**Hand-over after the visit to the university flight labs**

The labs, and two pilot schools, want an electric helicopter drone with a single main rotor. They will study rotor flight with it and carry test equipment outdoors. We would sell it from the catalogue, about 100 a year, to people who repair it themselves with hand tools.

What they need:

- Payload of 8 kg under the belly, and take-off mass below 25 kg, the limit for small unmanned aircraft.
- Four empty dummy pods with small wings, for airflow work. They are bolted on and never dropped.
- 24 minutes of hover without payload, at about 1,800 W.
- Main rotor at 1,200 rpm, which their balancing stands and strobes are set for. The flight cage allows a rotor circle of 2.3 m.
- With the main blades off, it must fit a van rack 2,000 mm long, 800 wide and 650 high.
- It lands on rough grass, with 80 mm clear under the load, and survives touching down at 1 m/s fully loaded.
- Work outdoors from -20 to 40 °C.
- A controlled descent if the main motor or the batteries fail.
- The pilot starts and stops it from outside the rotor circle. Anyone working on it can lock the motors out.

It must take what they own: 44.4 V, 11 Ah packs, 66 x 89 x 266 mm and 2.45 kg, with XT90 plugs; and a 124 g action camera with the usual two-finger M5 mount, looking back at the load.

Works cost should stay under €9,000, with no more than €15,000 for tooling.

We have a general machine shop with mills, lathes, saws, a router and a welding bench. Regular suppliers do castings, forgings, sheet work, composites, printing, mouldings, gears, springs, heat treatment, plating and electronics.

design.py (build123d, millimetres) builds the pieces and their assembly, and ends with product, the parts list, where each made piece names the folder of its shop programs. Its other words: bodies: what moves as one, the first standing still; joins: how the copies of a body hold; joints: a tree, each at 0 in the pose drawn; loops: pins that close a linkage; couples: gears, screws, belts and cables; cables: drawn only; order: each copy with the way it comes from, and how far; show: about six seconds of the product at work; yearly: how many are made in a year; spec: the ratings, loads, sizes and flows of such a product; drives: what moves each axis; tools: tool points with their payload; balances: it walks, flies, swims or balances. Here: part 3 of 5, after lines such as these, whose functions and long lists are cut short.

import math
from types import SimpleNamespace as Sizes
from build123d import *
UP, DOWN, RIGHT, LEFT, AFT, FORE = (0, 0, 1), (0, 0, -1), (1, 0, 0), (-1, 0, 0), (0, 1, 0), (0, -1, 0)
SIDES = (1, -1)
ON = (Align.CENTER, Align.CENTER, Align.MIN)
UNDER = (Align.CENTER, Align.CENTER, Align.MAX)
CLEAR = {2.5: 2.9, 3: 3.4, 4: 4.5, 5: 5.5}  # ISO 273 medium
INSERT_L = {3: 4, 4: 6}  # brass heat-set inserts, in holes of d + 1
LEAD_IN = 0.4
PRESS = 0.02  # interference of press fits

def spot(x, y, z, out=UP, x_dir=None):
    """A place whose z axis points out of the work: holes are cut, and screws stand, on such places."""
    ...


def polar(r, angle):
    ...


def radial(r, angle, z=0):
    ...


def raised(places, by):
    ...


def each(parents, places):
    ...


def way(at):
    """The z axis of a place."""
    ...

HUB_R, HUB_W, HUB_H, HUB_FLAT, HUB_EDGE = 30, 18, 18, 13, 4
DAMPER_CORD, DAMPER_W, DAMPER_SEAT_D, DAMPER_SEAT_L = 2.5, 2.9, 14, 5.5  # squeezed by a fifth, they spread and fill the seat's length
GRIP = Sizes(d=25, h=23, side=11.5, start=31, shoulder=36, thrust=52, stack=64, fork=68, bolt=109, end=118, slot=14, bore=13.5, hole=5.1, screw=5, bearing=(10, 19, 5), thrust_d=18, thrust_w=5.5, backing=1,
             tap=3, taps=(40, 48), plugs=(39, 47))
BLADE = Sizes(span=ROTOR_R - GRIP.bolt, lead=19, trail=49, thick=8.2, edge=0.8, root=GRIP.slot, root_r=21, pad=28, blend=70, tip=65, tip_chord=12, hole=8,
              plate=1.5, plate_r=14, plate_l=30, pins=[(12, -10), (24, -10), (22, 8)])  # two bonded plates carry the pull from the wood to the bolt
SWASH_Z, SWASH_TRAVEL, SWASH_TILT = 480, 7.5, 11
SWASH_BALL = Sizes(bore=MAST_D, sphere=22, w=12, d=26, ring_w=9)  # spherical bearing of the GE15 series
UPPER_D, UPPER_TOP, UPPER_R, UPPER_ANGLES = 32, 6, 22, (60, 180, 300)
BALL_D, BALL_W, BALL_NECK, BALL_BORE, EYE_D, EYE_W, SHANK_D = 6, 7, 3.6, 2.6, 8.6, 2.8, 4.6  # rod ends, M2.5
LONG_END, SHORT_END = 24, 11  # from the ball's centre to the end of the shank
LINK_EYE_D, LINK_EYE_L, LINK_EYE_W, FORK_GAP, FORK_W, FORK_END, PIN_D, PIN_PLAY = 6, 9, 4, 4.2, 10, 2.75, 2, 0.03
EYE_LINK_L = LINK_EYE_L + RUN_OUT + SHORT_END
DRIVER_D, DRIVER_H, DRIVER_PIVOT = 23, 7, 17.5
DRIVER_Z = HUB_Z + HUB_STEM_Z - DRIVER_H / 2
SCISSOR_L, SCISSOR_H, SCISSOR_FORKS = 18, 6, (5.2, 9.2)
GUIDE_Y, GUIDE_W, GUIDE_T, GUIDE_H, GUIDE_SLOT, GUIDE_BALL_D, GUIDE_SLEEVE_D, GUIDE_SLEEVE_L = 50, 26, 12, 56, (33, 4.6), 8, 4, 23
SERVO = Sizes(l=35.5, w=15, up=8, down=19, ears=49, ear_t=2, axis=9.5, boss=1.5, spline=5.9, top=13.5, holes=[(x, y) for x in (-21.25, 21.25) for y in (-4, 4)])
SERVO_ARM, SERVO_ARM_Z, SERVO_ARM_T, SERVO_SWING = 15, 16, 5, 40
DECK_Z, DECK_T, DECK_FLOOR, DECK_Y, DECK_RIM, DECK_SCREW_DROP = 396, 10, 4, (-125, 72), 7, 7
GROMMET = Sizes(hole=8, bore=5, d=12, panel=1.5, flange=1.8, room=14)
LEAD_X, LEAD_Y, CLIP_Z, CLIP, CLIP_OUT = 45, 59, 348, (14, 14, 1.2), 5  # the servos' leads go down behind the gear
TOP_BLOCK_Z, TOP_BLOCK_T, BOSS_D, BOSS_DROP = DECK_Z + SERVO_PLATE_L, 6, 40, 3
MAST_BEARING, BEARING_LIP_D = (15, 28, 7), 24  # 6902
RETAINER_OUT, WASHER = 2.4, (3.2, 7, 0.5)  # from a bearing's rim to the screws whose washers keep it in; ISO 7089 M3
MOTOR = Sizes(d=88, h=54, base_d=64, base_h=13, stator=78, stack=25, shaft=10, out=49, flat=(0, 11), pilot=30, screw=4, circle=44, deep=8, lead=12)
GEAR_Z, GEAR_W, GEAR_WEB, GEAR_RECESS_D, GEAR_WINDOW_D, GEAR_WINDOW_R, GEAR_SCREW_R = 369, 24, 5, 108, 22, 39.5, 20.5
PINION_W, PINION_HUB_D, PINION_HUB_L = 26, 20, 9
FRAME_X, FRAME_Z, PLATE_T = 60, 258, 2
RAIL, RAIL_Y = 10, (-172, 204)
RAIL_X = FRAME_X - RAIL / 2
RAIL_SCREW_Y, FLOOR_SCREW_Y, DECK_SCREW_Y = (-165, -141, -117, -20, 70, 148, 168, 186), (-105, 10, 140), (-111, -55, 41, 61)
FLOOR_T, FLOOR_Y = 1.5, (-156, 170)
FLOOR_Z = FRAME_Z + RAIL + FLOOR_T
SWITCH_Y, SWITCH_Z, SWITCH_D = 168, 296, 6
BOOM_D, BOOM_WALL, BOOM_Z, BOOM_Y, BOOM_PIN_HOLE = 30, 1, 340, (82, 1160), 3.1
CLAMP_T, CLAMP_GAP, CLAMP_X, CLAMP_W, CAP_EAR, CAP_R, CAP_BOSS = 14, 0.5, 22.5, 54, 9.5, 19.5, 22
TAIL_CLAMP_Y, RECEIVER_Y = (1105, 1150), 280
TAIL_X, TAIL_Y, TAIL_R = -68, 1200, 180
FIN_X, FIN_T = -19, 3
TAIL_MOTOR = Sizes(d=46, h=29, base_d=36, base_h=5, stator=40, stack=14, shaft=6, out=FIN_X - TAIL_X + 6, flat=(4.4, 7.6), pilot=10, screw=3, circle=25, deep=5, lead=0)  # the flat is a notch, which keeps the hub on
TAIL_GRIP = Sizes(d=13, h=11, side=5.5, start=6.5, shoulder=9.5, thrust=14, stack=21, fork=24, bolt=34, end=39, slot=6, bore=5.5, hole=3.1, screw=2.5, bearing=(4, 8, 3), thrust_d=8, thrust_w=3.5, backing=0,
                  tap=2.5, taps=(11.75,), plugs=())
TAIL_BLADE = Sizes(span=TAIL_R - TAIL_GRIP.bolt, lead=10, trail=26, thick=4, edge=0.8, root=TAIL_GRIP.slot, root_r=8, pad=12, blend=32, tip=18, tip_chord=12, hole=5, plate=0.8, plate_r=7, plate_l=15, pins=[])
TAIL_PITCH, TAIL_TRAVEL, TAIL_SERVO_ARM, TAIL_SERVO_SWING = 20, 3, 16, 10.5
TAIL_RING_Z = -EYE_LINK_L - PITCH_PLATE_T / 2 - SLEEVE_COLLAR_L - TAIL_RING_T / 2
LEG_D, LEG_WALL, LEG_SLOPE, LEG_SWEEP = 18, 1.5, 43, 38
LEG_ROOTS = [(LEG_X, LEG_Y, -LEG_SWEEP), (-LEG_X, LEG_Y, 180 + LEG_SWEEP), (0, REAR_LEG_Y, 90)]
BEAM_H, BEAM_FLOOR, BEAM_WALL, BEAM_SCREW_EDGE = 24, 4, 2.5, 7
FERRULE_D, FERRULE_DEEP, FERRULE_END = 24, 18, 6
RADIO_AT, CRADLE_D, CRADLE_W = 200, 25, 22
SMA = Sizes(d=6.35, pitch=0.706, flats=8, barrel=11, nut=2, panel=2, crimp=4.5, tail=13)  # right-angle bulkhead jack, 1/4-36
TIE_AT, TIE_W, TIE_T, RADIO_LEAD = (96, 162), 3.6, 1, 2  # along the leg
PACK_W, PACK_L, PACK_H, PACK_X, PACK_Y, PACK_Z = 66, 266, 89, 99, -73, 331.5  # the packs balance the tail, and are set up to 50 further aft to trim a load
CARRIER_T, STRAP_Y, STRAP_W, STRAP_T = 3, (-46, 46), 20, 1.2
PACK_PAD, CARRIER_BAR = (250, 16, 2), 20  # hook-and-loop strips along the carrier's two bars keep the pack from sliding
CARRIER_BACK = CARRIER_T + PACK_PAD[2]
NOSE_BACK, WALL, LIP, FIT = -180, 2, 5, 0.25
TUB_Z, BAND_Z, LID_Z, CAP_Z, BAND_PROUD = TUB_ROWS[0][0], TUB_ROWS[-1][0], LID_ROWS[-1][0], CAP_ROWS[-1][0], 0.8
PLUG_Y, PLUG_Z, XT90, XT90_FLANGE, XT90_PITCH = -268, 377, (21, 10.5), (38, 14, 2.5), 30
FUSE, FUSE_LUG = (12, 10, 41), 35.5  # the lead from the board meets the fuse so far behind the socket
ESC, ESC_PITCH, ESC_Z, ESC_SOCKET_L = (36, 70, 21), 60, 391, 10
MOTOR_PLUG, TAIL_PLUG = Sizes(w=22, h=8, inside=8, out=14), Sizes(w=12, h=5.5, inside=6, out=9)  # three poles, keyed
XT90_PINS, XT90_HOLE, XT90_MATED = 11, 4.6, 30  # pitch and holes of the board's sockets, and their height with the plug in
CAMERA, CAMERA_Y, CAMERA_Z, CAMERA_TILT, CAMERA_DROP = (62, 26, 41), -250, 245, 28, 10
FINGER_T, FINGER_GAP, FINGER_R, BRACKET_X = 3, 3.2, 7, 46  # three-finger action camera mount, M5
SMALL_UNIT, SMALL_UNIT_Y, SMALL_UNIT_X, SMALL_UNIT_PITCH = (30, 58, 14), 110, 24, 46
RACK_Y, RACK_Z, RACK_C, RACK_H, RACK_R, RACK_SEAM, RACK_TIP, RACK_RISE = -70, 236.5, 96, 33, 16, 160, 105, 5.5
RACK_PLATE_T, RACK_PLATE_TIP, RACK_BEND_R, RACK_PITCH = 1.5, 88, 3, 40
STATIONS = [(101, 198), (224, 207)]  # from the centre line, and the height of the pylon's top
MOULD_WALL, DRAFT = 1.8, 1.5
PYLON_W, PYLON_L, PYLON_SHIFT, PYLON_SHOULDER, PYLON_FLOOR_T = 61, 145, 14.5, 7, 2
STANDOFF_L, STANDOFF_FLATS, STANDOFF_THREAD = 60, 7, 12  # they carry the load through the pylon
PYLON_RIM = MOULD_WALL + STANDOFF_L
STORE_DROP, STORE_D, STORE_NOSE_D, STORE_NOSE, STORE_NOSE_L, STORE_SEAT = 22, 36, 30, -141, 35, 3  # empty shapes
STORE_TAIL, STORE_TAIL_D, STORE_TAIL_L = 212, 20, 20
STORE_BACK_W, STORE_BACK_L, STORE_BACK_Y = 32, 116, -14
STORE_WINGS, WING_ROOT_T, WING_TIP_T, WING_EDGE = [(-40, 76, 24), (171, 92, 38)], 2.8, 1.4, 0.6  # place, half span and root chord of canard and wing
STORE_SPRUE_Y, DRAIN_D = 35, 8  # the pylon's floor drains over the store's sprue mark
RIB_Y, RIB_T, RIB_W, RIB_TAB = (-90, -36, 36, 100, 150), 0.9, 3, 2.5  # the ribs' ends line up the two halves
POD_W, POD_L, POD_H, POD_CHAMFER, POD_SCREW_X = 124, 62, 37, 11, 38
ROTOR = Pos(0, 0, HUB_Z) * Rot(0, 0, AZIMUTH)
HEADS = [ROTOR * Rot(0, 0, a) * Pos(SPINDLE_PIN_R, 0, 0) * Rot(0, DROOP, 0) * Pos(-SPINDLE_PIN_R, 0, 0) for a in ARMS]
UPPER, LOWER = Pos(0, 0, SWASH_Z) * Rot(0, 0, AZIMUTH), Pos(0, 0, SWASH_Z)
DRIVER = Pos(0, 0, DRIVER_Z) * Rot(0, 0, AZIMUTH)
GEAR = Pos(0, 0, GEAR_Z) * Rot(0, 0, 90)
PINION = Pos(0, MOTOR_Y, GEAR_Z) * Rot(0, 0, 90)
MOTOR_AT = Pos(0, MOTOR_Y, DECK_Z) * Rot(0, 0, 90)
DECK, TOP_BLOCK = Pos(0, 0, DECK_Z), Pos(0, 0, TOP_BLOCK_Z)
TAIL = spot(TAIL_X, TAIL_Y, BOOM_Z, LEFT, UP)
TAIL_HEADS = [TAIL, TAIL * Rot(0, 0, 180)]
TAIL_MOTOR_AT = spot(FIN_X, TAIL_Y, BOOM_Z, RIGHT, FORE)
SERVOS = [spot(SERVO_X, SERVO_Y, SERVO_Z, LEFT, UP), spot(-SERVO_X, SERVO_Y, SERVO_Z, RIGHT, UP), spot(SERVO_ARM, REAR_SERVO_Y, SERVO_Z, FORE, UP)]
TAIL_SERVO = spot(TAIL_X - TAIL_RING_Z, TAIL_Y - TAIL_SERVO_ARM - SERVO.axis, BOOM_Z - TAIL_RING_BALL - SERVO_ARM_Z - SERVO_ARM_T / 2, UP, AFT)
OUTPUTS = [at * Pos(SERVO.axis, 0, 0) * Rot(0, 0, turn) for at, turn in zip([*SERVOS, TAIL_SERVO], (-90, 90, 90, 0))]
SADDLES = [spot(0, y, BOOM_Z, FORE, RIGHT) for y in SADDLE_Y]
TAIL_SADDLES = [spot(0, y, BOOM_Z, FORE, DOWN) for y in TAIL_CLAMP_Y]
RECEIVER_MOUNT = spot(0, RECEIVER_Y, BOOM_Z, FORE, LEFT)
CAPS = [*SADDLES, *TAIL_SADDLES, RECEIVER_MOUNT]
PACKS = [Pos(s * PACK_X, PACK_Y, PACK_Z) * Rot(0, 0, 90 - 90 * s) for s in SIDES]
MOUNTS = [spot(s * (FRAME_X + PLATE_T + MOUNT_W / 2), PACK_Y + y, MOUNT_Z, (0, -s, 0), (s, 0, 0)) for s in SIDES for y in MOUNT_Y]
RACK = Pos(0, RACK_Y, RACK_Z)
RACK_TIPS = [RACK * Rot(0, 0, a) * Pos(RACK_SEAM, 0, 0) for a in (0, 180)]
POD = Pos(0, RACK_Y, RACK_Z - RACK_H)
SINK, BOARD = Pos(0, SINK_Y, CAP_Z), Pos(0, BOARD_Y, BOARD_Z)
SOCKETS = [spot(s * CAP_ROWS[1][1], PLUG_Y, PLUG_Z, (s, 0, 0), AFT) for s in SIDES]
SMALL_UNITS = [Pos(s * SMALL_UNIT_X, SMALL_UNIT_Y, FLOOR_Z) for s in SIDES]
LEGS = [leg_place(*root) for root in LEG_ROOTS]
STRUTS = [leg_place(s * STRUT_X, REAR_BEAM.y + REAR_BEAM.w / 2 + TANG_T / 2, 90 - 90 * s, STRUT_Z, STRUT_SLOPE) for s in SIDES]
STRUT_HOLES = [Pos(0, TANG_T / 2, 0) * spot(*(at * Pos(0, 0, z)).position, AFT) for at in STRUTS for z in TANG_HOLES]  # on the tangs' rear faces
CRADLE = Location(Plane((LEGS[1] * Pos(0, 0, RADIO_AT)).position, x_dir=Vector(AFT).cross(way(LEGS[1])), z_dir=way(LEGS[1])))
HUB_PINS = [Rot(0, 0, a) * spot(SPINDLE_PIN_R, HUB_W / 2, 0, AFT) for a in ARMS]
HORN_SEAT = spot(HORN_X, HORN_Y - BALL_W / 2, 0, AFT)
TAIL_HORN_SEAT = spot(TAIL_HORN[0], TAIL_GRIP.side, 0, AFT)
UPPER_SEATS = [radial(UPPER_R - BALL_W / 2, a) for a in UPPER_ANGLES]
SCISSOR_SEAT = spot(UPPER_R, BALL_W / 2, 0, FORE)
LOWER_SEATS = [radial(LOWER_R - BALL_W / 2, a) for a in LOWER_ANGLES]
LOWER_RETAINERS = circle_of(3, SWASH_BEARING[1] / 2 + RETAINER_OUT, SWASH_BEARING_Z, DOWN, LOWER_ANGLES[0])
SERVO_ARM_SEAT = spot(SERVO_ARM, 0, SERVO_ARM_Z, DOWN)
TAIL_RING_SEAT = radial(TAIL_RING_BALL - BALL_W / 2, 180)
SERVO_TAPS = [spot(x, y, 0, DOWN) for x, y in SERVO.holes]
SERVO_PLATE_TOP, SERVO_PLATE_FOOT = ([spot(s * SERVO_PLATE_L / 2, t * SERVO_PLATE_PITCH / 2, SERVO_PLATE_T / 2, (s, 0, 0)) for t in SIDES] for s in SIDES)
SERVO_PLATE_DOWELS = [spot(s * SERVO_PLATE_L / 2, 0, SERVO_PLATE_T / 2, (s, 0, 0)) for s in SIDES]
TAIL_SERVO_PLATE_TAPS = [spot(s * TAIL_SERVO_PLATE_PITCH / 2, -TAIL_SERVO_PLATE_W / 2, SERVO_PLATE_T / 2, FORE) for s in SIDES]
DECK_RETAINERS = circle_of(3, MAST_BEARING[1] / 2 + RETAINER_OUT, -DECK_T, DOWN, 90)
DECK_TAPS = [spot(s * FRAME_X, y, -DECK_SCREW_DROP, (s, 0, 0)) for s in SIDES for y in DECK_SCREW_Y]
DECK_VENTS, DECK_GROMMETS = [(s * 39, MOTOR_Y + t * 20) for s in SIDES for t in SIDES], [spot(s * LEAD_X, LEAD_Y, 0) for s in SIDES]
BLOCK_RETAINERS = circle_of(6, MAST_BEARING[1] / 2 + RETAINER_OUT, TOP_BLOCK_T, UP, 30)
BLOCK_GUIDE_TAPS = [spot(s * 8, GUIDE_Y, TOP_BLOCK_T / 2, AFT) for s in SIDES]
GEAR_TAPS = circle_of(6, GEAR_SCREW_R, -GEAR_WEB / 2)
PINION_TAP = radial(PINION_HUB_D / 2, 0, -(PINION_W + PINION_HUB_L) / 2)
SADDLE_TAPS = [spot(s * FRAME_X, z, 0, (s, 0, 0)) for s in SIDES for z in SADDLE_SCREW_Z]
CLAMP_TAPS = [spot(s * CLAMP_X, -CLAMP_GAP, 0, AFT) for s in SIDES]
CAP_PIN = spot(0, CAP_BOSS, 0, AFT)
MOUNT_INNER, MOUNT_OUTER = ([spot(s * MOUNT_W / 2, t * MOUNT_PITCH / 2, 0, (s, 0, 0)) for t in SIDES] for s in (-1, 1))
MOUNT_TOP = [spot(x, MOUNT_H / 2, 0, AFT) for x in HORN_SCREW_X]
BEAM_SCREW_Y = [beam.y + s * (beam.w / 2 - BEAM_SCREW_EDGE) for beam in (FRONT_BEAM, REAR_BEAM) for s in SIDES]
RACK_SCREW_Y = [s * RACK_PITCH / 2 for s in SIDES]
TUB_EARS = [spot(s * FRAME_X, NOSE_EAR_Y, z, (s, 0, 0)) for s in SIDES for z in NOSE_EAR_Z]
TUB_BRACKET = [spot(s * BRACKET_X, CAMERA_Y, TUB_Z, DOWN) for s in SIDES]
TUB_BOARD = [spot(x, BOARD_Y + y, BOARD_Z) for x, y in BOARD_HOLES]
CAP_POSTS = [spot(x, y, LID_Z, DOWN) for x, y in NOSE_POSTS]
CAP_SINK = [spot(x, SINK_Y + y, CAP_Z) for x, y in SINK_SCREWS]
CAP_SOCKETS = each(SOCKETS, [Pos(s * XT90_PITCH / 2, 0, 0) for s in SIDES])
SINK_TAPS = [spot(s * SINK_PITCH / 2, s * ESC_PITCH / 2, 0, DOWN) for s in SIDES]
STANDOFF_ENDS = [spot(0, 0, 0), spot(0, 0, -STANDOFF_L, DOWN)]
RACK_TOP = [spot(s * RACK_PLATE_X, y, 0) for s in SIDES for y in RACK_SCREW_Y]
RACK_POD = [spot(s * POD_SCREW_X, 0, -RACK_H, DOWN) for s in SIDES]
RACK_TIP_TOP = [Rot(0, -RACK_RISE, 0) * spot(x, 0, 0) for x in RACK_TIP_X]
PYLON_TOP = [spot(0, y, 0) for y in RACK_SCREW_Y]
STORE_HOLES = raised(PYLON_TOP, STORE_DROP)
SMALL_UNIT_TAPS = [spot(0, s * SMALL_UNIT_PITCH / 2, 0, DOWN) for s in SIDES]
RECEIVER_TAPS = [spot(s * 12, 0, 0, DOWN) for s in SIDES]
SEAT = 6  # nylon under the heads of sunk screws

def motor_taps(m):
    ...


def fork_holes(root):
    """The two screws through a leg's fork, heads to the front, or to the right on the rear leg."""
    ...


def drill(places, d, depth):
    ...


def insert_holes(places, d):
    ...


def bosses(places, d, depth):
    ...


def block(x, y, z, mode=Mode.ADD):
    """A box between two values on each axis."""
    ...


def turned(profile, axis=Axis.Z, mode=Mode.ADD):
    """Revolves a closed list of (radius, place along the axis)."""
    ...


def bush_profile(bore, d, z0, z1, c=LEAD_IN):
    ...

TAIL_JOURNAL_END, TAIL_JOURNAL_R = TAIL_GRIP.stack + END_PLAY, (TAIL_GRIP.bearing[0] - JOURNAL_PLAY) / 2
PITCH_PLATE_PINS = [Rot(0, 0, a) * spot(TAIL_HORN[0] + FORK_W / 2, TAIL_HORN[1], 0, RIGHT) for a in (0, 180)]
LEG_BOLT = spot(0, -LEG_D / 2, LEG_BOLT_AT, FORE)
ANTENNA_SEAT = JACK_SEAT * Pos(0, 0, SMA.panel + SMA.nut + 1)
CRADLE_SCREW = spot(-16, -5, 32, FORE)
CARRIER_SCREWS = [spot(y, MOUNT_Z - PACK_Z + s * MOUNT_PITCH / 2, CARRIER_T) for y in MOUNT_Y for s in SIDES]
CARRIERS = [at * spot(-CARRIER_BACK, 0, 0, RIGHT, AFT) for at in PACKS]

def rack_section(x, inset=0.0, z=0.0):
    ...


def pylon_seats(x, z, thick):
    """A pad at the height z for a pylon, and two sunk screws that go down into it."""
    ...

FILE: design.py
def make_rack_tip():
    x, z = STATIONS[1][0] - RACK_SEAM, STATIONS[1][1] - RACK_Z
    with BuildPart() as part:
        with Locations(Rot(0, -RACK_RISE, 0) * Pos(RACK_TIP / 2 - RACK_H / 2, 0, -RACK_H / 2)):
            Box(RACK_TIP + RACK_H, RACK_C, RACK_H)
            fillet(part.edges(), RACK_R)
            with BuildPart(mode=Mode.PRIVATE) as room:
                Box(RACK_TIP + RACK_H - 2 * WALL, RACK_C - 2 * WALL, RACK_H - 2 * WALL)
                fillet(room.edges(), RACK_R - WALL)
            add(room.part, mode=Mode.SUBTRACT)
        split(bisect_by=Plane.YZ)
        extrude(rack_section(0, 1), 3)
        extrude(rack_section(0, WALL + FIT), -8)  # spigot
        extrude(rack_section(-8, 2 * WALL + FIT), 11, mode=Mode.SUBTRACT)
        seats = pylon_seats(x, z, 5.5)
        bosses(raised(seats, -1), 11.5, -z + 3.5)
        drill(seats, CLEAR[4], SEAT)
        drill(raised(seats, -SEAT), 8, 2 * RACK_H)
        bosses(raised(RACK_TIP_TOP, -1), 8.5, 7)
        insert_holes(RACK_TIP_TOP, 3)
    return part.part


RACK_PLATE_W = RACK_C - 2 * RACK_R


def make_rack_plate():
    tip, half = polar(RACK_PLATE_TIP, RACK_RISE), RACK_PLATE_T * math.tan(math.radians(RACK_RISE / 2))
    lift = polar(RACK_PLATE_T, 90 + RACK_RISE)
    side = [(RACK_SEAM, 0), (RACK_SEAM + tip[0], tip[1]), (RACK_SEAM + tip[0] + lift[0], tip[1] + lift[1]), (RACK_SEAM - half, RACK_PLATE_T)]
    with BuildPart() as part:
        with BuildSketch(Plane.XZ) as section:
            with BuildLine():
                Polyline(*side, *[(-x, z) for x, z in side[::-1]], close=True)
            make_face()
            for z, r in ((0, RACK_BEND_R + RACK_PLATE_T), (RACK_PLATE_T, RACK_BEND_R)):
                fillet([v for v in section.vertices() if abs(v.Y - z) < 1e-6], r)
        extrude(amount=RACK_PLATE_W / 2, both=True)
        drill(raised(RACK_TOP + each([RACK.inverse() * at for at in RACK_TIPS], RACK_TIP_TOP), RACK_PLATE_T), CLEAR[3], RACK_PLATE_T)
        drill([spot(s * RAIL_X, y, RACK_PLATE_T) for s in SIDES for y in RACK_SCREW_Y], CLEAR[4], RACK_PLATE_T)
        drill([spot(0, 0, RACK_PLATE_T)], GROMMET.hole, RACK_PLATE_T)
    return part.part


def pylon_plan(inset):
    with BuildSketch() as plan:
        with Locations((0, PYLON_SHIFT)):
            SlotOverall(PYLON_L - 2 * inset, PYLON_W - 2 * inset, rotation=90)
    return plan.sketch


def pylon_body(inset=0):
    with BuildPart() as part:
        extrude(pylon_plan(inset).moved(Pos(0, 0, -PYLON_RIM)), PYLON_RIM - inset, UP, taper=DRAFT)
        fillet(part.edges().group_by(Axis.Z)[-1], PYLON_SHOULDER - inset)
    return part.part


def make_pylon():
    with BuildPart() as part:
        add(pylon_body())
        add(pylon_body(MOULD_WALL), mode=Mode.SUBTRACT)
        drill(PYLON_TOP, CLEAR[4], MOULD_WALL)
    return part.part


def make_pylon_floor():
    with BuildPart() as part:
        extrude(pylon_plan(MOULD_WALL / 2), PYLON_FLOOR_T)
        drill(raised(PYLON_TOP, PYLON_FLOOR_T), CLEAR[4], PYLON_FLOOR_T)
        drill([spot(0, STORE_SPRUE_Y, PYLON_FLOOR_T)], DRAIN_D, PYLON_FLOOR_T)
    return part.part


def store_half(side, inset=0):
    """The upper (1) or lower (-1) half of a store's body."""
    nose, r, tail = STORE_NOSE_D / 2 - inset, STORE_D / 2 - inset, STORE_TAIL_D / 2 - inset
    with BuildPart() as part:
        with BuildSketch():
            with BuildLine():
                RadiusArc((0, STORE_NOSE - nose), (nose, STORE_NOSE), -nose)
                Polyline((nose, STORE_NOSE), (r, STORE_NOSE + STORE_NOSE_L), (r, STORE_TAIL - STORE_TAIL_L), (tail, STORE_TAIL))
                RadiusArc((tail, STORE_TAIL), (0, STORE_TAIL + tail), -tail)
                Line((0, STORE_TAIL + tail), (0, STORE_NOSE - nose))
            make_face()
        revolve(axis=Axis((0, 0, 0), (0, -side, 0)), revolution_arc=180)
        if side > 0:
            with BuildSketch():
                with Locations((0, STORE_BACK_Y)):
                    RectangleRounded(STORE_BACK_W + 2 - 2 * inset, STORE_BACK_L - 2 * inset, 7 - inset)
            extrude(amount=STORE_DROP - inset, taper=2 * DRAFT)
            fillet(part.edges().group_by(Axis.Z)[-1], 2.6 - inset)
    return part.part


def store_top_body():
    with BuildPart() as part:
        add(store_half(1))
        for y, span, root in STORE_WINGS:
            for x, chord, thick in ((-span, root / 2, WING_TIP_T), (0, root, WING_ROOT_T), (span, root / 2, WING_TIP_T)):
                with BuildSketch(Plane.YZ.offset(x)):
                    with BuildLine():
                        front, back = y - chord / 2, y + chord / 2
                        Polyline((front, WING_EDGE), (front, 0), (back, 0), (back, WING_EDGE))
                        ThreePointArc((back, WING_EDGE), (y, thick), (front, WING_EDGE))
                    make_face()
            loft(ruled=True)
    return part.part


def make_store_top():
    with BuildPart() as part:
        add(store_top_body())
        add(store_half(1, MOULD_WALL), mode=Mode.SUBTRACT)
        bosses(STORE_HOLES, 9, STORE_SEAT)
        drill(STORE_HOLES, CLEAR[4], STORE_SEAT)
    return part.part


def store_rib():
    inner = STORE_D / 2 - MOULD_WALL
    with BuildPart() as part:
        with BuildSketch(Plane.XZ):
            Circle(inner + MOULD_WALL / 2)
            Circle(inner - RIB_W, mode=Mode.SUBTRACT)
            Rectangle(STORE_D, STORE_D, align=(Align.CENTER, Align.MAX), mode=Mode.INTERSECT)
            with Locations(*[(s * (inner - RIB_W / 2 - 0.05), 0) for s in SIDES]):
                Trapezoid(RIB_W - 0.1, RIB_TAB, 76, align=(Align.CENTER, Align.MIN))
        extrude(amount=RIB_T, both=True)
        with BuildSketch(Plane.XY.offset(RIB_TAB)):
            Rectangle(STORE_D, RIB_T)
        extrude(amount=STORE_D, dir=DOWN, taper=-DRAFT / 2, mode=Mode.INTERSECT)
    return part.part


def make_store_belly():
    with BuildPart() as part:
        add(store_half(-1))
        add(store_half(-1, MOULD_WALL), mode=Mode.SUBTRACT)
        with Locations(*[(0, y) for y in RIB_Y]):
            add(store_rib())
        drill(PYLON_TOP, 8, STORE_D)  # the store's screws go in here
    return part.part


ALTIMETER_AT = POD * Pos(0, 0, WALL - POD_H)


def make_belly_pod():
    screws = [spot(s * POD_SCREW_X, 0, 0) for s in SIDES]
    with BuildPart() as part:
        for inset, mode in ((0, Mode.ADD), (WALL, Mode.SUBTRACT)):
            with BuildPart(mode=mode) as shell:
                Box(POD_W - 2 * inset, POD_L - 2 * inset, POD_H - inset, align=UNDER)
                chamfer(shell.edges().group_by(Axis.Z)[0], POD_CHAMFER - 0.6 * inset)
        bosses(screws, 10.5, POD_H - 1)
        drill(screws, CLEAR[3], SEAT)
        drill(raised(screws, -SEAT), 7, POD_H)
        drill([spot(s * 9, 0, -POD_H, DOWN) for s in SIDES], 12, WALL)  # the altimeter's lenses look down here
    return part.part


# ================================================================ bought parts
HEAD_D, KEY, NUT = {2.5: 4.5, 3: 5.5, 4: 7, 5: 8.5}, {2.5: 2, 3: 2.5, 4: 3, 5: 4}, {3: (5.5, 2.4, 4), 4: (7, 3.2, 5), 5: (8, 4.7, 6.2)}


def screw(name):
    """ISO 4762 cap, ISO 7380 button, ISO 10642 countersunk and ISO 4026 set screws, and threaded rod."""
    kind, size = name.split(" M")
    d, length = map(float, size.split("x"))
    r, R = d / 2, HEAD_D[d] / 2
    head = {"ISO4762": [(r, 0), (R, 0), (R, 0.9 * d), (R - 0.1 * d, d)], "ISO7380": [(r, 0), (0.95 * d, 0), (0.95 * d, 0.08 * d), (0.86 * d, 0.22 * d), (0.39 * d, 0.55 * d)],
            "ISO10642": [(r, -0.62 * d), (1.12 * d, 0)]}.get(kind, [(r, 0)])
    top = head[-1][1]
    with BuildPart() as part:
        turned([(0, -length), (0.38 * d, -length), (r, 0.12 * d - length), *head, (0, top)])
        if kind != "ROD":
            with BuildSketch(Plane.XY.offset(top)):
                RegularPolygon({"ISO4762": KEY[d], "ISO4026": r}.get(kind, 0.64 * d) / 2, 6, major_radius=False)
            extrude(amount=-d * (0.55 if kind == "ISO4762" else 0.36), mode=Mode.SUBTRACT)
    return part.part


def lock_nut(d):
    flats, body, height = NUT[d]
    with BuildPart() as part:
        with BuildSketch():
            RegularPolygon(flats / 2, 6, major_radius=False)
        extrude(amount=body)
        Cylinder(0.47 * flats, height, align=ON)
        Cylinder(d / 2, height, align=ON, mode=Mode.SUBTRACT)
    return part.part


def ring(bore, d, w, z=0.0):
    with BuildPart() as part:
        with Locations((0, 0, z)):
            Cylinder(d / 2, w, align=ON)
            if bore:
                Cylinder(bore / 2, w, align=ON, mode=Mode.SUBTRACT)
    return part.part


def make_damper():
    with BuildPart() as part:
        Torus((GRIP.bearing[0] + DAMPER_CORD) / 2, DAMPER_CORD / 2)
    return part.part


def dowel(d, length):
    with BuildPart() as part:
        turned(bush_profile(0, d, 0, length, 0.1 * d))
    return part.part


def insert(d):
    return ring(d, d + 1, INSERT_L[d], -INSERT_L[d])


def inner_ring(size):
    return ring(size[0], size[0] + 0.32 * (size[1] - size[0]), size[2])


def outer_ring(size):
    return ring(size[0] + 0.32 * (size[1] - size[0]) + 0.2, size[1], size[2])


def thrust_seat(g):
    """The race with the larger bore, which faces the hub."""
    return ring(g.bearing[0] + 0.2, g.thrust_d, 0.3 * g.thrust_w)


def thrust_race(g):
    """The ball cage, and the race that sits on the spindle."""
    with BuildPart() as part:
        add(ring(g.bearing[0], g.thrust_d - 0.2, 0.3 * g.thrust_w, 0.7 * g.thrust_w))
        add(ring(g.bearing[0] + 0.6, g.thrust_d - 0.8, 0.4 * g.thrust_w, 0.3 * g.thrust_w))
    return part.part


def make_swash_ball():
    with BuildPart() as part:
        Sphere(SWASH_BALL.sphere / 2)
        Box(SWASH_BALL.d, SWASH_BALL.d, SWASH_BALL.w, mode=Mode.INTERSECT)
        Cylinder(SWASH_BALL.bore / 2, SWASH_BALL.w, mode=Mode.SUBTRACT)
    return part.part


def make_swash_ball_seat():
    with BuildPart() as part:
        Cylinder(SWASH_BALL.d / 2, SWASH_BALL.ring_w)
        Sphere(SWASH_BALL.sphere / 2 + 0.03, mode=Mode.SUBTRACT)
    return part.part


def make_link_ball():
    with BuildPart() as part:
        Sphere(BALL_D / 2)
        Cylinder(BALL_NECK / 2, BALL_W)
        Cylinder(BALL_BORE / 2, BALL_W, mode=Mode.SUBTRACT)
    return part.part


def make_guide_ball():
    with BuildPart() as part:
        Sphere(GUIDE_BALL_D / 2)
        Cylinder(GUIDE_SLEEVE_D / 2 + 0.03, GUIDE_BALL_D, mode=Mode.SUBTRACT)
    return part.part


def rod_end(reach):
    """The ball's bore lies along y, and the shank runs up z."""
    with BuildPart() as part:
        Cylinder(EYE_D / 2, EYE_W, rotation=(90, 0, 0))
        turned([(0, 3.4), (EYE_W / 2 - 0.1, 3.4), (SHANK_D / 2, 5.6), (SHANK_D / 2, reach), (0, reach)])
        Sphere(BALL_D / 2 + 0.03, rotation=(90, 0, 0), mode=Mode.SUBTRACT)
        drill([spot(0, 0, reach)], 2.5, min(reach - 5.2, 11))
    return part.part


def make_servo_case():
    with BuildPart() as part:
        with BuildSketch(Plane.XY.offset(-SERVO.down)):
            RectangleRounded(SERVO.l, SERVO.w, 2)
        extrude(amount=SERVO.down + SERVO.up)
        chamfer(part.edges().group_by(Axis.Z)[0], 0.8)
        for z in (4 - SERVO.down, 2):  # the seams of its two covers
            with BuildSketch(Plane.XY.offset(z)):
                Rectangle(SERVO.l + 1, SERVO.w + 1)
                RectangleRounded(SERVO.l - 0.6, SERVO.w - 0.6, 1.7, mode=Mode.SUBTRACT)
            extrude(amount=0.4, mode=Mode.SUBTRACT)
        with BuildSketch():
            RectangleRounded(SERVO.ears, SERVO.w, 1.5)
            with Locations(*SERVO.holes):
                Circle(CLEAR[2.5] / 2, mode=Mode.SUBTRACT)
        extrude(amount=-SERVO.ear_t)
        bosses([spot(SERVO.axis, 0, SERVO.up + SERVO.boss)], 10, SERVO.boss)
        drill([spot(SERVO.axis, 0, SERVO.up + SERVO.boss)], SERVO.spline + 0.1, 8)
    return part.part


def make_servo_output():
    with BuildPart() as part:
        bosses([spot(0, 0, SERVO.top)], SERVO.spline, SERVO.top - SERVO.up - SERVO.boss + 8)
        drill([spot(0, 0, SERVO.top)], 3, 6)
    return part.part


def servo_arm(reach, width, thick):
    top = SERVO_ARM_Z + SERVO_ARM_T
    with BuildPart() as part:
        bosses([spot(0, 0, top)], 9, top - SERVO.up - SERVO.boss - 0.5)
        with BuildSketch(Plane.XY.offset(top - SERVO_ARM_T / 2)):
            SlotCenterPoint((reach / 2, 0), (reach, 0), width)
        extrude(amount=thick / 2, both=True)
        drill([spot(0, 0, SERVO.top)], SERVO.spline, SERVO.top)  # 25-tooth spline
        drill([spot(0, 0, top)], CLEAR[3], top)
    return part.part


def make_servo_arm():
    with BuildPart() as part:
        add(servo_arm(SERVO_ARM, 7, SERVO_ARM_T))
        drill([SERVO_ARM_SEAT], 2.5, SERVO_ARM_T)
    return part.part


def make_tail_servo_arm():
    with BuildPart() as part:
        add(servo_arm(TAIL_SERVO_ARM, EYE_D, EYE_W))
        with Locations((TAIL_SERVO_ARM, 0, SERVO_ARM_Z + SERVO_ARM_T / 2)):
            Sphere(BALL_D / 2 + 0.03, mode=Mode.SUBTRACT)
    return part.part


def motor_base(m):
    with BuildPart() as part:
        turned([(m.shaft / 2 + 0.05, -2), (m.pilot / 2, -2), (m.pilot / 2, 0), (m.base_d / 2, 0), (m.base_d / 2 + 1, 0.3 * m.base_h), (m.stator / 2 + 1, m.base_h), (m.stator / 5, m.base_h),
                (m.stator / 5, m.h - 4.5), (m.shaft / 2 + 0.05, m.h - 4.5)])
        drill(motor_taps(m), m.screw, m.deep)
        if m.lead:  # the sleeve round the three leads
            block((-m.d / 2 - 4, -m.base_d / 2 + 2), (-m.lead / 2, m.lead / 2), (1, m.base_h))
    return part.part


def motor_windings(m):
    with BuildPart() as part:
        with BuildSketch(Plane.XY.offset((m.base_h + m.h - 4 - m.stack) / 2)):
            Circle(m.stator / 2)
            Circle(m.stator / 5, mode=Mode.SUBTRACT)
            with PolarLocations(0.42 * m.stator, 12):
                Rectangle(0.3 * m.stator, 0.03 * m.stator, mode=Mode.SUBTRACT)
        extrude(amount=m.stack)
    return part.part


def motor_bell(m):
    r, edge = m.d / 2, m.d / 36
    with BuildPart() as part:
        turned([(0, -m.out), (m.shaft / 2 - 0.5, -m.out), (m.shaft / 2, 0.5 - m.out), (m.shaft / 2, m.h - 4.4), (m.shaft, m.h - 4.4), (m.shaft, m.h - 3), (m.stator / 2 + 0.4, m.h - 3), (m.stator / 2 + 0.4, m.base_h + 1),
                (r - edge, m.base_h + 1), (r, m.base_h + 1 + edge), (r, m.h - 1.5 * edge), (r - edge, m.h), (m.shaft / 2, m.h), (m.shaft / 2, m.h - 1), (0, m.h - 1)])
        with BuildSketch(Plane.XY.offset(m.h)):
            for k in range(6):
                SlotArc(Edge.make_circle(0.33 * m.d, start_angle=60 * k + 18, end_angle=60 * k + 42), 0.15 * m.d)
        extrude(amount=-3, mode=Mode.SUBTRACT)
        block((m.shaft / 2 - 0.5, m.shaft), (-m.shaft, m.shaft), [z - m.out for z in m.flat], Mode.SUBTRACT)
    return part.part


def cased(size, r=2.0, taps=(), through=()):
    """A unit in a plain case that stands on z = 0."""
    with BuildPart() as part:
        Box(*size, align=ON)
        fillet(part.edges().filter_by(Axis.Z), r)
        chamfer(part.edges().group_by(Axis.Z)[-1], r / 3)
        if taps:
            drill(taps, 3, 6)
        if through:
            drill(through, CLEAR[3], size[2])
    return part.part


def motor_plug(p):
    """Its nose goes down into the controller, where sprung contacts hold it."""
    with BuildPart() as part:
        Box(p.w, p.h, p.out, align=ON)
        chamfer(part.edges().filter_by(Axis.Z).group_by(Axis.X)[0], 0.2 * p.h)
        Box(p.w - 2 + PRESS, p.h - 2 + PRESS, p.inside - 0.5, align=UNDER)
    return part.part


def plug_hole(at, p):
    with Locations(at):
        Box(p.w - 2, p.h - 2, p.inside, align=UNDER, mode=Mode.SUBTRACT)


MAIN_ESC = SINK * Rot(180, 0, 0)
MAIN_SOCKET, TAIL_SOCKET = spot(0, -ESC[1] / 2 - ESC_SOCKET_L, CAP_Z - ESC_Z, FORE, RIGHT), spot(-7, -SMALL_UNIT[1] / 2, SMALL_UNIT[2] / 2, FORE, RIGHT)


def make_main_speed_controller():
    with BuildPart() as part:
        add(cased(ESC, through=[spot(at.position.X, -at.position.Y, ESC[2]) for at in SINK_TAPS]))
        with Locations(MAIN_SOCKET):
            Box(MOTOR_PLUG.w + 2, MOTOR_PLUG.h + 2, ESC_SOCKET_L, align=UNDER)
        plug_hole(MAIN_SOCKET, MOTOR_PLUG)
    return part.part


def make_tail_speed_controller():
    with BuildPart() as part:
        add(cased(SMALL_UNIT, taps=SMALL_UNIT_TAPS))
        plug_hole(TAIL_SOCKET, TAIL_PLUG)
    return part.part


def make_battery_pack():
    with BuildPart() as part:
        Box(PACK_W, PACK_L, PACK_H, align=(Align.MIN, Align.CENTER, Align.CENTER))
        fillet(part.edges(), 2.5)
    return part.part


def make_pack_pad():
    with BuildPart() as part:
        with BuildSketch():
            RectangleRounded(*PACK_PAD[:2], 3)
        extrude(amount=PACK_PAD[2])
    return part.part


BUCKLE, BUCKLE_T = Pos(0.36 * PACK_W, 0, PACK_H / 2 + STRAP_T), 2.5


def make_battery_strap():
    with BuildPart() as part:
        with BuildSketch(Plane.XZ):
            with Locations(((PACK_W - CARRIER_BACK) / 2, 0)):
                RectangleRounded(PACK_W + CARRIER_BACK + 2 * STRAP_T, PACK_H + 2 * STRAP_T, STRAP_T)
                Rectangle(PACK_W + CARRIER_BACK, PACK_H, mode=Mode.SUBTRACT)
        extrude(amount=STRAP_W / 2, both=True)
        with Locations(BUCKLE):  # the loop round the buckle's bar
            Box(4.5 + 2 * STRAP_T, STRAP_W, BUCKLE_T + STRAP_T, align=ON)
            Box(4.5, STRAP_W, BUCKLE_T, align=ON, mode=Mode.SUBTRACT)
    return part.part


def make_strap_buckle():
    with BuildPart() as part:
        with BuildSketch(BUCKLE):
            RectangleRounded(18, STRAP_W + 6, 3)
            with Locations((-4, 0), (4, 0)):
                Rectangle(3.5, STRAP_W + 0.4, mode=Mode.SUBTRACT)
        extrude(amount=BUCKLE_T)
    return part.part


def make_grommet():
    g = GROMMET
    with BuildPart() as part:
        bosses([spot(0, 0, g.flange), spot(0, 0, -g.panel)], g.d, g.flange)
        fillet(part.edges(), 0.4 * g.flange)
        bosses([spot(0, 0, 0)], g.hole, g.panel)
        drill([spot(0, 0, g.flange)], g.bore, g.panel + 2 * g.flange)
    return part.part

def make_boom_bush():
    """A soft bush whose rib grips the tube's bore, and keeps the cables off its edge."""
    r, rib = BOOM_D / 2 - BOOM_WALL, 0.3
    with BuildPart() as part:
        turned([(r - 1.6, 1), (BOOM_D / 2 - 0.1, 1), (BOOM_D / 2 - 0.1, 0), (r, 0), (r, -2), (r + rib, -2), (r - LEAD_IN, -6), (r - 1.6, -6)])
    return part.part


def make_cable_clip():
    with BuildPart() as part:
        Box(*CLIP, align=ON)
        with BuildSketch(Plane.XZ):
            with Locations((0, CLIP_OUT)):
                Circle(CLIP_OUT - 0.8)
                Rectangle(4, CLIP_OUT, align=(Align.CENTER, Align.MAX))
                Circle(CLIP_OUT - 2, mode=Mode.SUBTRACT)
        extrude(amount=3, both=True)
    return part.part


TIED_R = (LEG_D + RADIO_LEAD) / 2


def make_cable_tie():
    """It goes round the leg and the radio's lead, which lies toward +y."""
    with BuildPart() as part:
        for t, mode in ((TIE_T, Mode.ADD), (0, Mode.SUBTRACT)):
            big, small = LEG_D / 2 + t, RADIO_LEAD / 2 + t
            angle = math.degrees(math.asin((big - small) / TIED_R))
            (ax, ay), (bx, by) = polar(big, angle), polar(small, angle)
            with BuildSketch():
                with BuildLine():
                    ThreePointArc((ax, ay), (0, -big), (-ax, ay))
                    Line((-ax, ay), (-bx, TIED_R + by))
                    ThreePointArc((-bx, TIED_R + by), (0, TIED_R + small), (bx, TIED_R + by))
                    Line((bx, TIED_R + by), (ax, ay))
                make_face()
            extrude(amount=TIE_W / 2, both=True, mode=mode)
        with Locations(radial(LEG_D / 2 + TIE_T / 2, 225)):
            Box(TIE_W + 2, TIE_W + 2, 4, align=ON)
    return part.part


def thin_nut(d, flats, height):
    with BuildPart() as part:
        with BuildSketch():
            RegularPolygon(flats / 2, 6, major_radius=False)
            Circle(d / 2, mode=Mode.SUBTRACT)
        extrude(amount=height)
    return part.part


def make_standoff():
    with BuildPart() as part:
        with BuildSketch():
            RegularPolygon(STANDOFF_FLATS / 2, 6, major_radius=False)
        extrude(amount=-STANDOFF_L)
        drill(STANDOFF_ENDS, 4, STANDOFF_THREAD)
    return part.part


def make_ferrule():
    """It is pushed over the end of a strut's tube."""
    with BuildPart() as part:
        with Locations((0, 0, -FERRULE_DEEP)):
            Cylinder(FERRULE_D / 2, FERRULE_DEEP + FERRULE_END, align=ON)
            Cylinder(LEG_D / 2, FERRULE_DEEP, align=ON, mode=Mode.SUBTRACT)
    return part.part


def make_pack_fuse():
    with BuildPart() as part:
        Box(*FUSE, align=UNDER)
        fillet(part.edges().filter_by(Axis.Z), 1)
    return part.part


def make_battery_socket():
    with BuildPart() as part:
        with BuildSketch():
            RectangleRounded(*XT90_FLANGE[:2], 3)
            with GridLocations(XT90_PITCH, 1, 2, 1):
                Circle(CLEAR[3] / 2, mode=Mode.SUBTRACT)
        extrude(amount=XT90_FLANGE[2])
        Box(XT90[0] + 2, XT90[1] + 2, 15, align=UNDER)
        with Locations((0, 0, XT90_FLANGE[2])):
            Box(XT90[0] - 2, XT90[1] - 2, 11, align=UNDER, mode=Mode.SUBTRACT)
    return part.part


def make_battery_plug():
    with BuildPart() as part:
        Box(*XT90, 19, align=ON)
        chamfer(part.edges().filter_by(Axis.Z), 1.5)
        chamfer(part.edges().group_by(Axis.Z)[-1], 1)
        Box(XT90[0] - 2 + PRESS, XT90[1] - 2 + PRESS, 10.5, align=UNDER)
    return part.part


def make_balance_plug():
    with BuildPart() as part:
        Box(19, 6, 14, align=ON)
        with Locations((0, 0, 14)):
            with GridLocations(2.5, 1, 7, 1):
                Box(1.5, 3, 10, mode=Mode.SUBTRACT)
    return part.part


def make_camera():
    """It hangs upside down on its fingers, lens aft and screen forward."""
    w, d, h = CAMERA
    with BuildPart() as part:
        with BuildSketch(Plane.XZ):
            with Locations((0, -CAMERA_DROP - h / 2)):
                RectangleRounded(w, h, 6)
        extrude(amount=d / 2, both=True)
        chamfer(part.edges().group_by(Axis.Y)[0] + part.edges().group_by(Axis.Y)[-1], 1)
        with BuildSketch(Plane.XZ.offset(d / 2)):
            with Locations((0, -CAMERA_DROP - h / 2)):
                RectangleRounded(w - 7, h - 6, 3)
        extrude(amount=-0.8, mode=Mode.SUBTRACT)
        block((2, 28), (d / 2, d / 2 + 5), (-CAMERA_DROP - h + 3, -CAMERA_DROP - h + 29))
        drill([spot(15, d / 2 + 5, -CAMERA_DROP - h + 16, AFT)], 16, 1.5)
        for s in SIDES:
            with BuildSketch(Plane.YZ.offset(s * (FINGER_T + FINGER_GAP) / 2)):
                Circle(FINGER_R - 0.5)
                Rectangle(2 * FINGER_R - 1, CAMERA_DROP + 1, align=(Align.CENTER, Align.MAX))
                Circle(2.6, mode=Mode.SUBTRACT)
            extrude(amount=FINGER_GAP / 2, both=True)
    return part.part


def make_camera_screen():
    with BuildPart() as part:
        with BuildSketch(Plane.XZ.offset(CAMERA[1] / 2 - 0.8)):
            with Locations((0, -CAMERA_DROP - CAMERA[2] / 2)):
                RectangleRounded(CAMERA[0] - 7, CAMERA[2] - 6, 3)
        extrude(amount=0.5)
    return part.part


def make_thumb_screw():
    with BuildPart() as part:
        turned([(0, -22), (2.5, -22), (2.5, 0), (5, 0), (4, 24), (0, 24)])
        with BuildSketch(Plane.XY.offset(24)):
            Circle(6)
            with PolarLocations(5, 3):
                SlotOverall(11, 5)
        extrude(amount=8)
    return part.part


ANTENNA_STEM, ANTENNA_L, ANTENNA_THREAD = 18, 68, SMA.barrel - SMA.panel - SMA.nut - 1
JACK_TAIL = spot(SMA.tail, 0, -SMA.flats / 2, RIGHT)
ANTENNA_WAY = (CRADLE * ANTENNA_SEAT).inverse() * Pos((CRADLE * ANTENNA_SEAT).position) * Rot(0, 19, 0)


def make_antenna():
    with BuildPart() as part:
        turned([(0, ANTENNA_THREAD), (SMA.d / 2, ANTENNA_THREAD), (SMA.d / 2, 0), (4.5, 0), (4.5, 8), (3, 10), (3, ANTENNA_STEM), (0, ANTENNA_STEM)])
        with Locations(Pos(0, 0, ANTENNA_STEM) * ANTENNA_WAY * Pos(0, 0, -4)):
            Cone(3.8, 2.8, ANTENNA_L + 4, align=ON)
    return part.part


def make_satellite_receiver():
    with BuildPart() as part:
        Cylinder(25, 14, align=ON)
        fillet(part.edges().group_by(Axis.Z)[-1], 5)
        drill(RECEIVER_TAPS, 3, 6)
    return part.part


def make_enable_switch():
    with BuildPart() as part:
        block((-6.5, 6.5), (-4, 4), (-12, 0))
        block((-5, 5), (-0.4, 0.4), (-17, -12))
        turned([(0, 0), (SWITCH_D / 2, 0), (SWITCH_D / 2, 8), (1.35, 8), (1.6, 16.5), (0.8, 17.7), (0, 17.7)])
    return part.part


def make_antenna_jack():
    with BuildPart() as part:
        Box(SMA.flats, SMA.flats, SMA.flats, align=UNDER)
        Cylinder(SMA.d / 2, SMA.barrel, align=ON)
        bosses([JACK_TAIL], SMA.crimp, SMA.tail)
    return part.part


# ================================================================ links and fasteners in place
def on_seat(seats):
    """A link's balls stand on their seats."""
    return raised(seats, BALL_W / 2)


def toward(at, other):
    """A rod end or link eye on the ball or pin at, with its shank toward other."""
    z = (other.position - at.position).normalized()
    return Location(Plane(at.position, x_dir=way(at).cross(z), z_dir=z))


def between(a, b):
    return Location(Plane((a.position + b.position) / 2, z_dir=b.position - a.position))


def knee():
    """The angle of the scissor's arm above level, in degrees, at which it meets the link, in the driver collar's coordinates."""
    dx, dz = UPPER_R - DRIVER_PIVOT, SWASH_Z - DRIVER_Z
    reach = math.hypot(dx, dz)
    return math.degrees(math.atan2(dz, dx) + math.acos((SCISSOR_L ** 2 + reach ** 2 - EYE_LINK_L ** 2) / (2 * SCISSOR_L * reach)))


ALONG = Rot(0, 90, 0)  # turns a ring's axis onto x


def grip_stack(heads, g):
    """Places of the two radial bearings, the thrust bearing and the shim, copy by copy."""
    at = lambda *xs: each(heads, [Pos(x, 0, 0) * ALONG for x in xs])
    return at(g.start, g.stack - g.bearing[2]), at(g.thrust), at(g.thrust + g.thrust_w + g.backing)


GRIP_BEARINGS, GRIP_THRUSTS, GRIP_SHIMS = grip_stack(HEADS, GRIP)
TAIL_BEARINGS, TAIL_THRUSTS, TAIL_SHIMS = grip_stack(TAIL_HEADS, TAIL_GRIP)
BLADES = each(HEADS, [Pos(GRIP.bolt, 0, 0)])
JOURNAL_ENDS = each(TAIL_HEADS, [radial(TAIL_JOURNAL_END, 0)])
TAIL_BOLTS = each(TAIL_HEADS, [Pos(TAIL_GRIP.bolt, 0, 0)])
TAIL_BLADES = [at * Rot(180, 0, 0) for at in TAIL_BOLTS]
ROOT_PLATES, TAIL_ROOT_PLATES = (each(places, [Pos(0, 0, b.root / 2 - b.plate), Pos(0, 0, -b.root / 2)]) for places, b in ((BLADES, BLADE), (TAIL_BLADES, TAIL_BLADE)))
ROOT_PINS = each(BLADES, [Pos(x, y, -BLADE.root / 2) for x, y in BLADE.pins])
BLADE_BUSHES = each(BLADES, [Pos(), Rot(180, 0, 0)])
FLAP_PINS = each([ROTOR], HUB_PINS)
DAMPERS = each(HEADS, [radial(HUB_R - k * DAMPER_W, 0) for k in (1.5, 0.5)])
DOWELS = each(SERVOS, SERVO_PLATE_DOWELS)
HORN_BALLS, UPPER_BALLS = on_seat(each(HEADS, [HORN_SEAT])), on_seat(each([UPPER], UPPER_SEATS))
ARM_BALLS, LOWER_BALLS = on_seat(each(OUTPUTS[:3], [SERVO_ARM_SEAT])), on_seat(each([LOWER], LOWER_SEATS))
SCISSOR_BALL, = on_seat([UPPER * SCISSOR_SEAT])
TAIL_BALLS = on_seat(each(TAIL_HEADS, [TAIL_HORN_SEAT]))
SCISSOR = DRIVER * Pos(DRIVER_PIVOT, 0, 0) * Rot(0, -knee(), 0)
SCISSOR_PINS = [SCISSOR * spot(x, 0, 0, AFT) for x in (0, SCISSOR_L)]
SLIDER = TAIL * Pos(0, 0, -EYE_LINK_L)
TAIL_RING = TAIL * Pos(0, 0, TAIL_RING_Z)
RING_BALL, = on_seat([TAIL_RING * TAIL_RING_SEAT])
TAIL_PINS = raised(each([SLIDER], PITCH_PLATE_PINS), -FORK_W / 2)
LONG_LINKS = [*zip(HORN_BALLS, UPPER_BALLS), *zip(ARM_BALLS, LOWER_BALLS), *zip(LOWER_BALLS, ARM_BALLS)]
SHORT_LINKS = [*zip(UPPER_BALLS, HORN_BALLS), (SCISSOR_BALL, SCISSOR_PINS[1]), *zip(TAIL_BALLS, TAIL_PINS)]
EYES = [toward(pin, ball) for ball, pin in SHORT_LINKS[3:]]
GUIDE_SLEEVE = LOWER_BALLS[2] * Pos(0, 0, BALL_W / 2)
GUIDE_BALL = spot(0, GUIDE_Y + GUIDE_T / 2, SWASH_Z, AFT)
SWITCH = spot(FRAME_X, SWITCH_Y, SWITCH_Z, RIGHT, UP)
MAST_BEARINGS = [Pos(0, 0, DECK_Z - DECK_T), Pos(0, 0, TOP_BLOCK_Z + TOP_BLOCK_T - MAST_BEARING[2])]
RETAINERS = each([DECK], DECK_RETAINERS) + each([TOP_BLOCK], BLOCK_RETAINERS) + each([LOWER], LOWER_RETAINERS)
SIDE_PLATES = [spot(x, 0, 0, RIGHT, AFT) for x in (FRAME_X, -FRAME_X - PLATE_T)]
RAILS = [Pos(s * RAIL_X, 0, FRAME_Z) for s in SIDES]
FIN = spot(FIN_X - FIN_T, TAIL_Y, BOOM_Z, RIGHT, AFT)
RECEIVER = Pos(0, RECEIVER_Y, BOOM_Z + CAP_BOSS) * Rot(0, 0, 90)
STRAPS = each(PACKS, [Pos(0, y, 0) for y in STRAP_Y])
PLUGS = raised(SOCKETS, XT90_FLANGE[2])
FUSES = each(SOCKETS, [Pos(-XT90_PINS / 2, 0, -15)])  # on the red pole, at the socket's back
BALANCE_PLUGS = [spot(214, -176, 265, (0.8, 0, -0.6), AFT) * Rot(0, 0, 60), spot(-213, -206, 350, (-0.7, 0, 0.7), AFT), spot(181, -146, 318, (0, 0.3, 0.95), RIGHT) * Rot(0, 0, 60), spot(-152, -212, 321, (-0.7, 0, 0.7), AFT) * Rot(0, 0, 90)]
CABLE_TIES = [CRADLE * Pos(0, 0, s - RADIO_AT) * Rot(0, 0, turn) for s, turn in zip(TIE_AT, (0, 60))]
MOTOR_PLUGS = [MAIN_ESC * MAIN_SOCKET, SMALL_UNITS[0] * TAIL_SOCKET]
HANGERS = [Pos(s * RAIL_X, RACK_Y + y, RACK_Z + RACK_PLATE_T) for s in SIDES for y in RACK_SCREW_Y]
GROMMETS = [*each([DECK], DECK_GROMMETS), RACK * Pos(0, 0, RACK_PLATE_T)]
CLIPS = [spot(s * FRAME_X, LEAD_Y, CLIP_Z, (-s, 0, 0), AFT) for s in SIDES]
BOOM_BUSHES = [spot(0, y, BOOM_Z, out) for y, out in zip(BOOM_Y, (FORE, AFT))]
JAM_NUTS = raised([toward(*link) for link in LONG_LINKS[3:6]], LONG_END)
PACK_PADS = each(CARRIERS, [Pos(0, s * (PACK_H - PACK_PAD[1] - 1) / 2, CARRIER_T) for s in SIDES])
INSERTS = {"Tub": TUB_EARS + TUB_BRACKET + TUB_BOARD, "Cap": CAP_POSTS + CAP_SINK + CAP_SOCKETS, "Rack": each([RACK], RACK_TOP + RACK_POD), "Tip": each(RACK_TIPS, RACK_TIP_TOP), "Cradle": [CRADLE * spot(-16, 6, 32, AFT)]}
BIG_INSERTS = each([RECEIVER_MOUNT], CLAMP_TAPS)
flipped = lambda places: [at * Rot(180, 0, 0) for at in places]

# name: standard and size, and the places of the heads. Cap screws are of class 12.9, button and countersunk heads of 10.9.
# Those without a lock nut go in with medium thread lock, or have a nylon patch where the liquid would craze ASA.
SCREWS = {
    "Rail screw, thread lock": ("ISO4762 M3x10", [spot(s * (FRAME_X + PLATE_T), y, FRAME_Z + RAIL / 2, (s, 0, 0)) for s in SIDES for y in RAIL_SCREW_Y]),
    "Floor screw, thread lock": ("ISO4762 M3x8", [spot(s * RAIL_X, y, FLOOR_Z) for s in SIDES for y in FLOOR_SCREW_Y]),
    "Saddle screw, thread lock": ("ISO4762 M3x8", raised(each(SADDLES, SADDLE_TAPS), PLATE_T)),
    "Deck screw, thread lock": ("ISO4762 M3x8", raised(each([DECK], DECK_TAPS), PLATE_T + WASHER[2])),
    "Mount screw, thread lock": ("ISO4762 M3x8", raised(each(MOUNTS, MOUNT_INNER), PLATE_T)),
    "Carrier screw, thread lock": ("ISO10642 M3x8", each(CARRIERS, CARRIER_SCREWS)),
    "Horn screw, thread lock": ("ISO4762 M3x10", raised(each(MOUNTS[::2], MOUNT_TOP), 4)),
    "Unit screw, thread lock": ("ISO7380 M3x6", raised(each(SMALL_UNITS, SMALL_UNIT_TAPS), FLOOR_T)),
    "Beam screw, thread lock": ("ISO4762 M4x12", [spot(s * RAIL_X, y, FRAME_Z - BEAM_FLOOR, DOWN) for y in BEAM_SCREW_Y for s in SIDES]),
    "Fork screw, thread lock": ("ISO4762 M4x20", [at for root in LEG_ROOTS for at in fork_holes(root)]),
    "Leg bolt": ("ISO4762 M4x25", each(LEGS + STRUTS, [LEG_BOLT])),
    "Strut screw": ("ISO4762 M4x16", STRUT_HOLES),
    "Cradle screw, thread lock": ("ISO4762 M3x10", [CRADLE * CRADLE_SCREW]),
    "Cap screw, thread lock": ("ISO4762 M4x20", raised(each(CAPS, CLAMP_TAPS), CLAMP_GAP + CAP_EAR)),
    "Boom pin, thread lock": ("ISO4762 M3x10", each(CAPS, [CAP_PIN])),
    "Receiver screw, nylon patch": ("ISO4762 M3x8", raised(each([RECEIVER], RECEIVER_TAPS), 4)),
    "Fin screw, thread lock": ("ISO4762 M4x10", each(TAIL_SADDLES, [spot(s * CLAMP_X, FIN_X - FIN_T, 0, FORE) for s in SIDES])),
    "Tail motor screw, thread lock": ("ISO7380 M3x6", raised(each([TAIL_MOTOR_AT], motor_taps(TAIL_MOTOR)), FIN_T)),
    "Shelf screw, thread lock": ("ISO4762 M3x10", raised(each([TAIL_SERVO], TAIL_SERVO_PLATE_TAPS), FIN_T)),
    "Motor screw, thread lock": ("ISO4762 M4x10", raised(each([MOTOR_AT], motor_taps(MOTOR)), DECK_FLOOR)),
    "Tower screw, thread lock": ("ISO4762 M3x10", raised(each(SERVOS, SERVO_PLATE_FOOT), DECK_FLOOR)),
    "Block screw, thread lock": ("ISO7380 M3x12", raised(each(SERVOS, SERVO_PLATE_TOP), TOP_BLOCK_T)),
    "Retainer screw, thread lock": ("ISO7380 M3x6", raised(RETAINERS, WASHER[2])),
    "Servo screw, thread lock": ("ISO4762 M2.5x8", raised(each([*SERVOS, TAIL_SERVO], SERVO_TAPS), SERVO.ear_t)),
    "Arm screw, thread lock": ("ISO4762 M3x12", raised(OUTPUTS, SERVO_ARM_Z + SERVO_ARM_T)),
    "Link screw, thread lock": ("ISO4762 M2.5x12", raised([*HORN_BALLS, *UPPER_BALLS, *ARM_BALLS, *LOWER_BALLS[:2], SCISSOR_BALL, RING_BALL], BALL_W / 2)),
    "Tail link screw, thread lock": ("ISO4762 M2.5x10", raised(TAIL_BALLS, BALL_W / 2)),
    "Guide pin, thread lock": ("ISO4762 M2.5x35", raised([GUIDE_SLEEVE], GUIDE_SLEEVE_L)),
    "Guide screw, thread lock": ("ISO4762 M3x20", raised(each([TOP_BLOCK], BLOCK_GUIDE_TAPS), GUIDE_T)),
    "Servo rod": ("ROD M2.5x20", raised([between(a, b) for a, b in zip(ARM_BALLS, LOWER_BALLS)], 10)),
    "Gear screw, thread lock": ("ISO4762 M3x10", raised(each([GEAR], GEAR_TAPS), GEAR_WEB)),
    "Pinion set screw, thread lock": ("ISO4026 M4x5", [PINION * PINION_TAP * Pos(0, 0, MOTOR.shaft / 2 - 0.5 + 5 - PINION_HUB_D / 2)]),
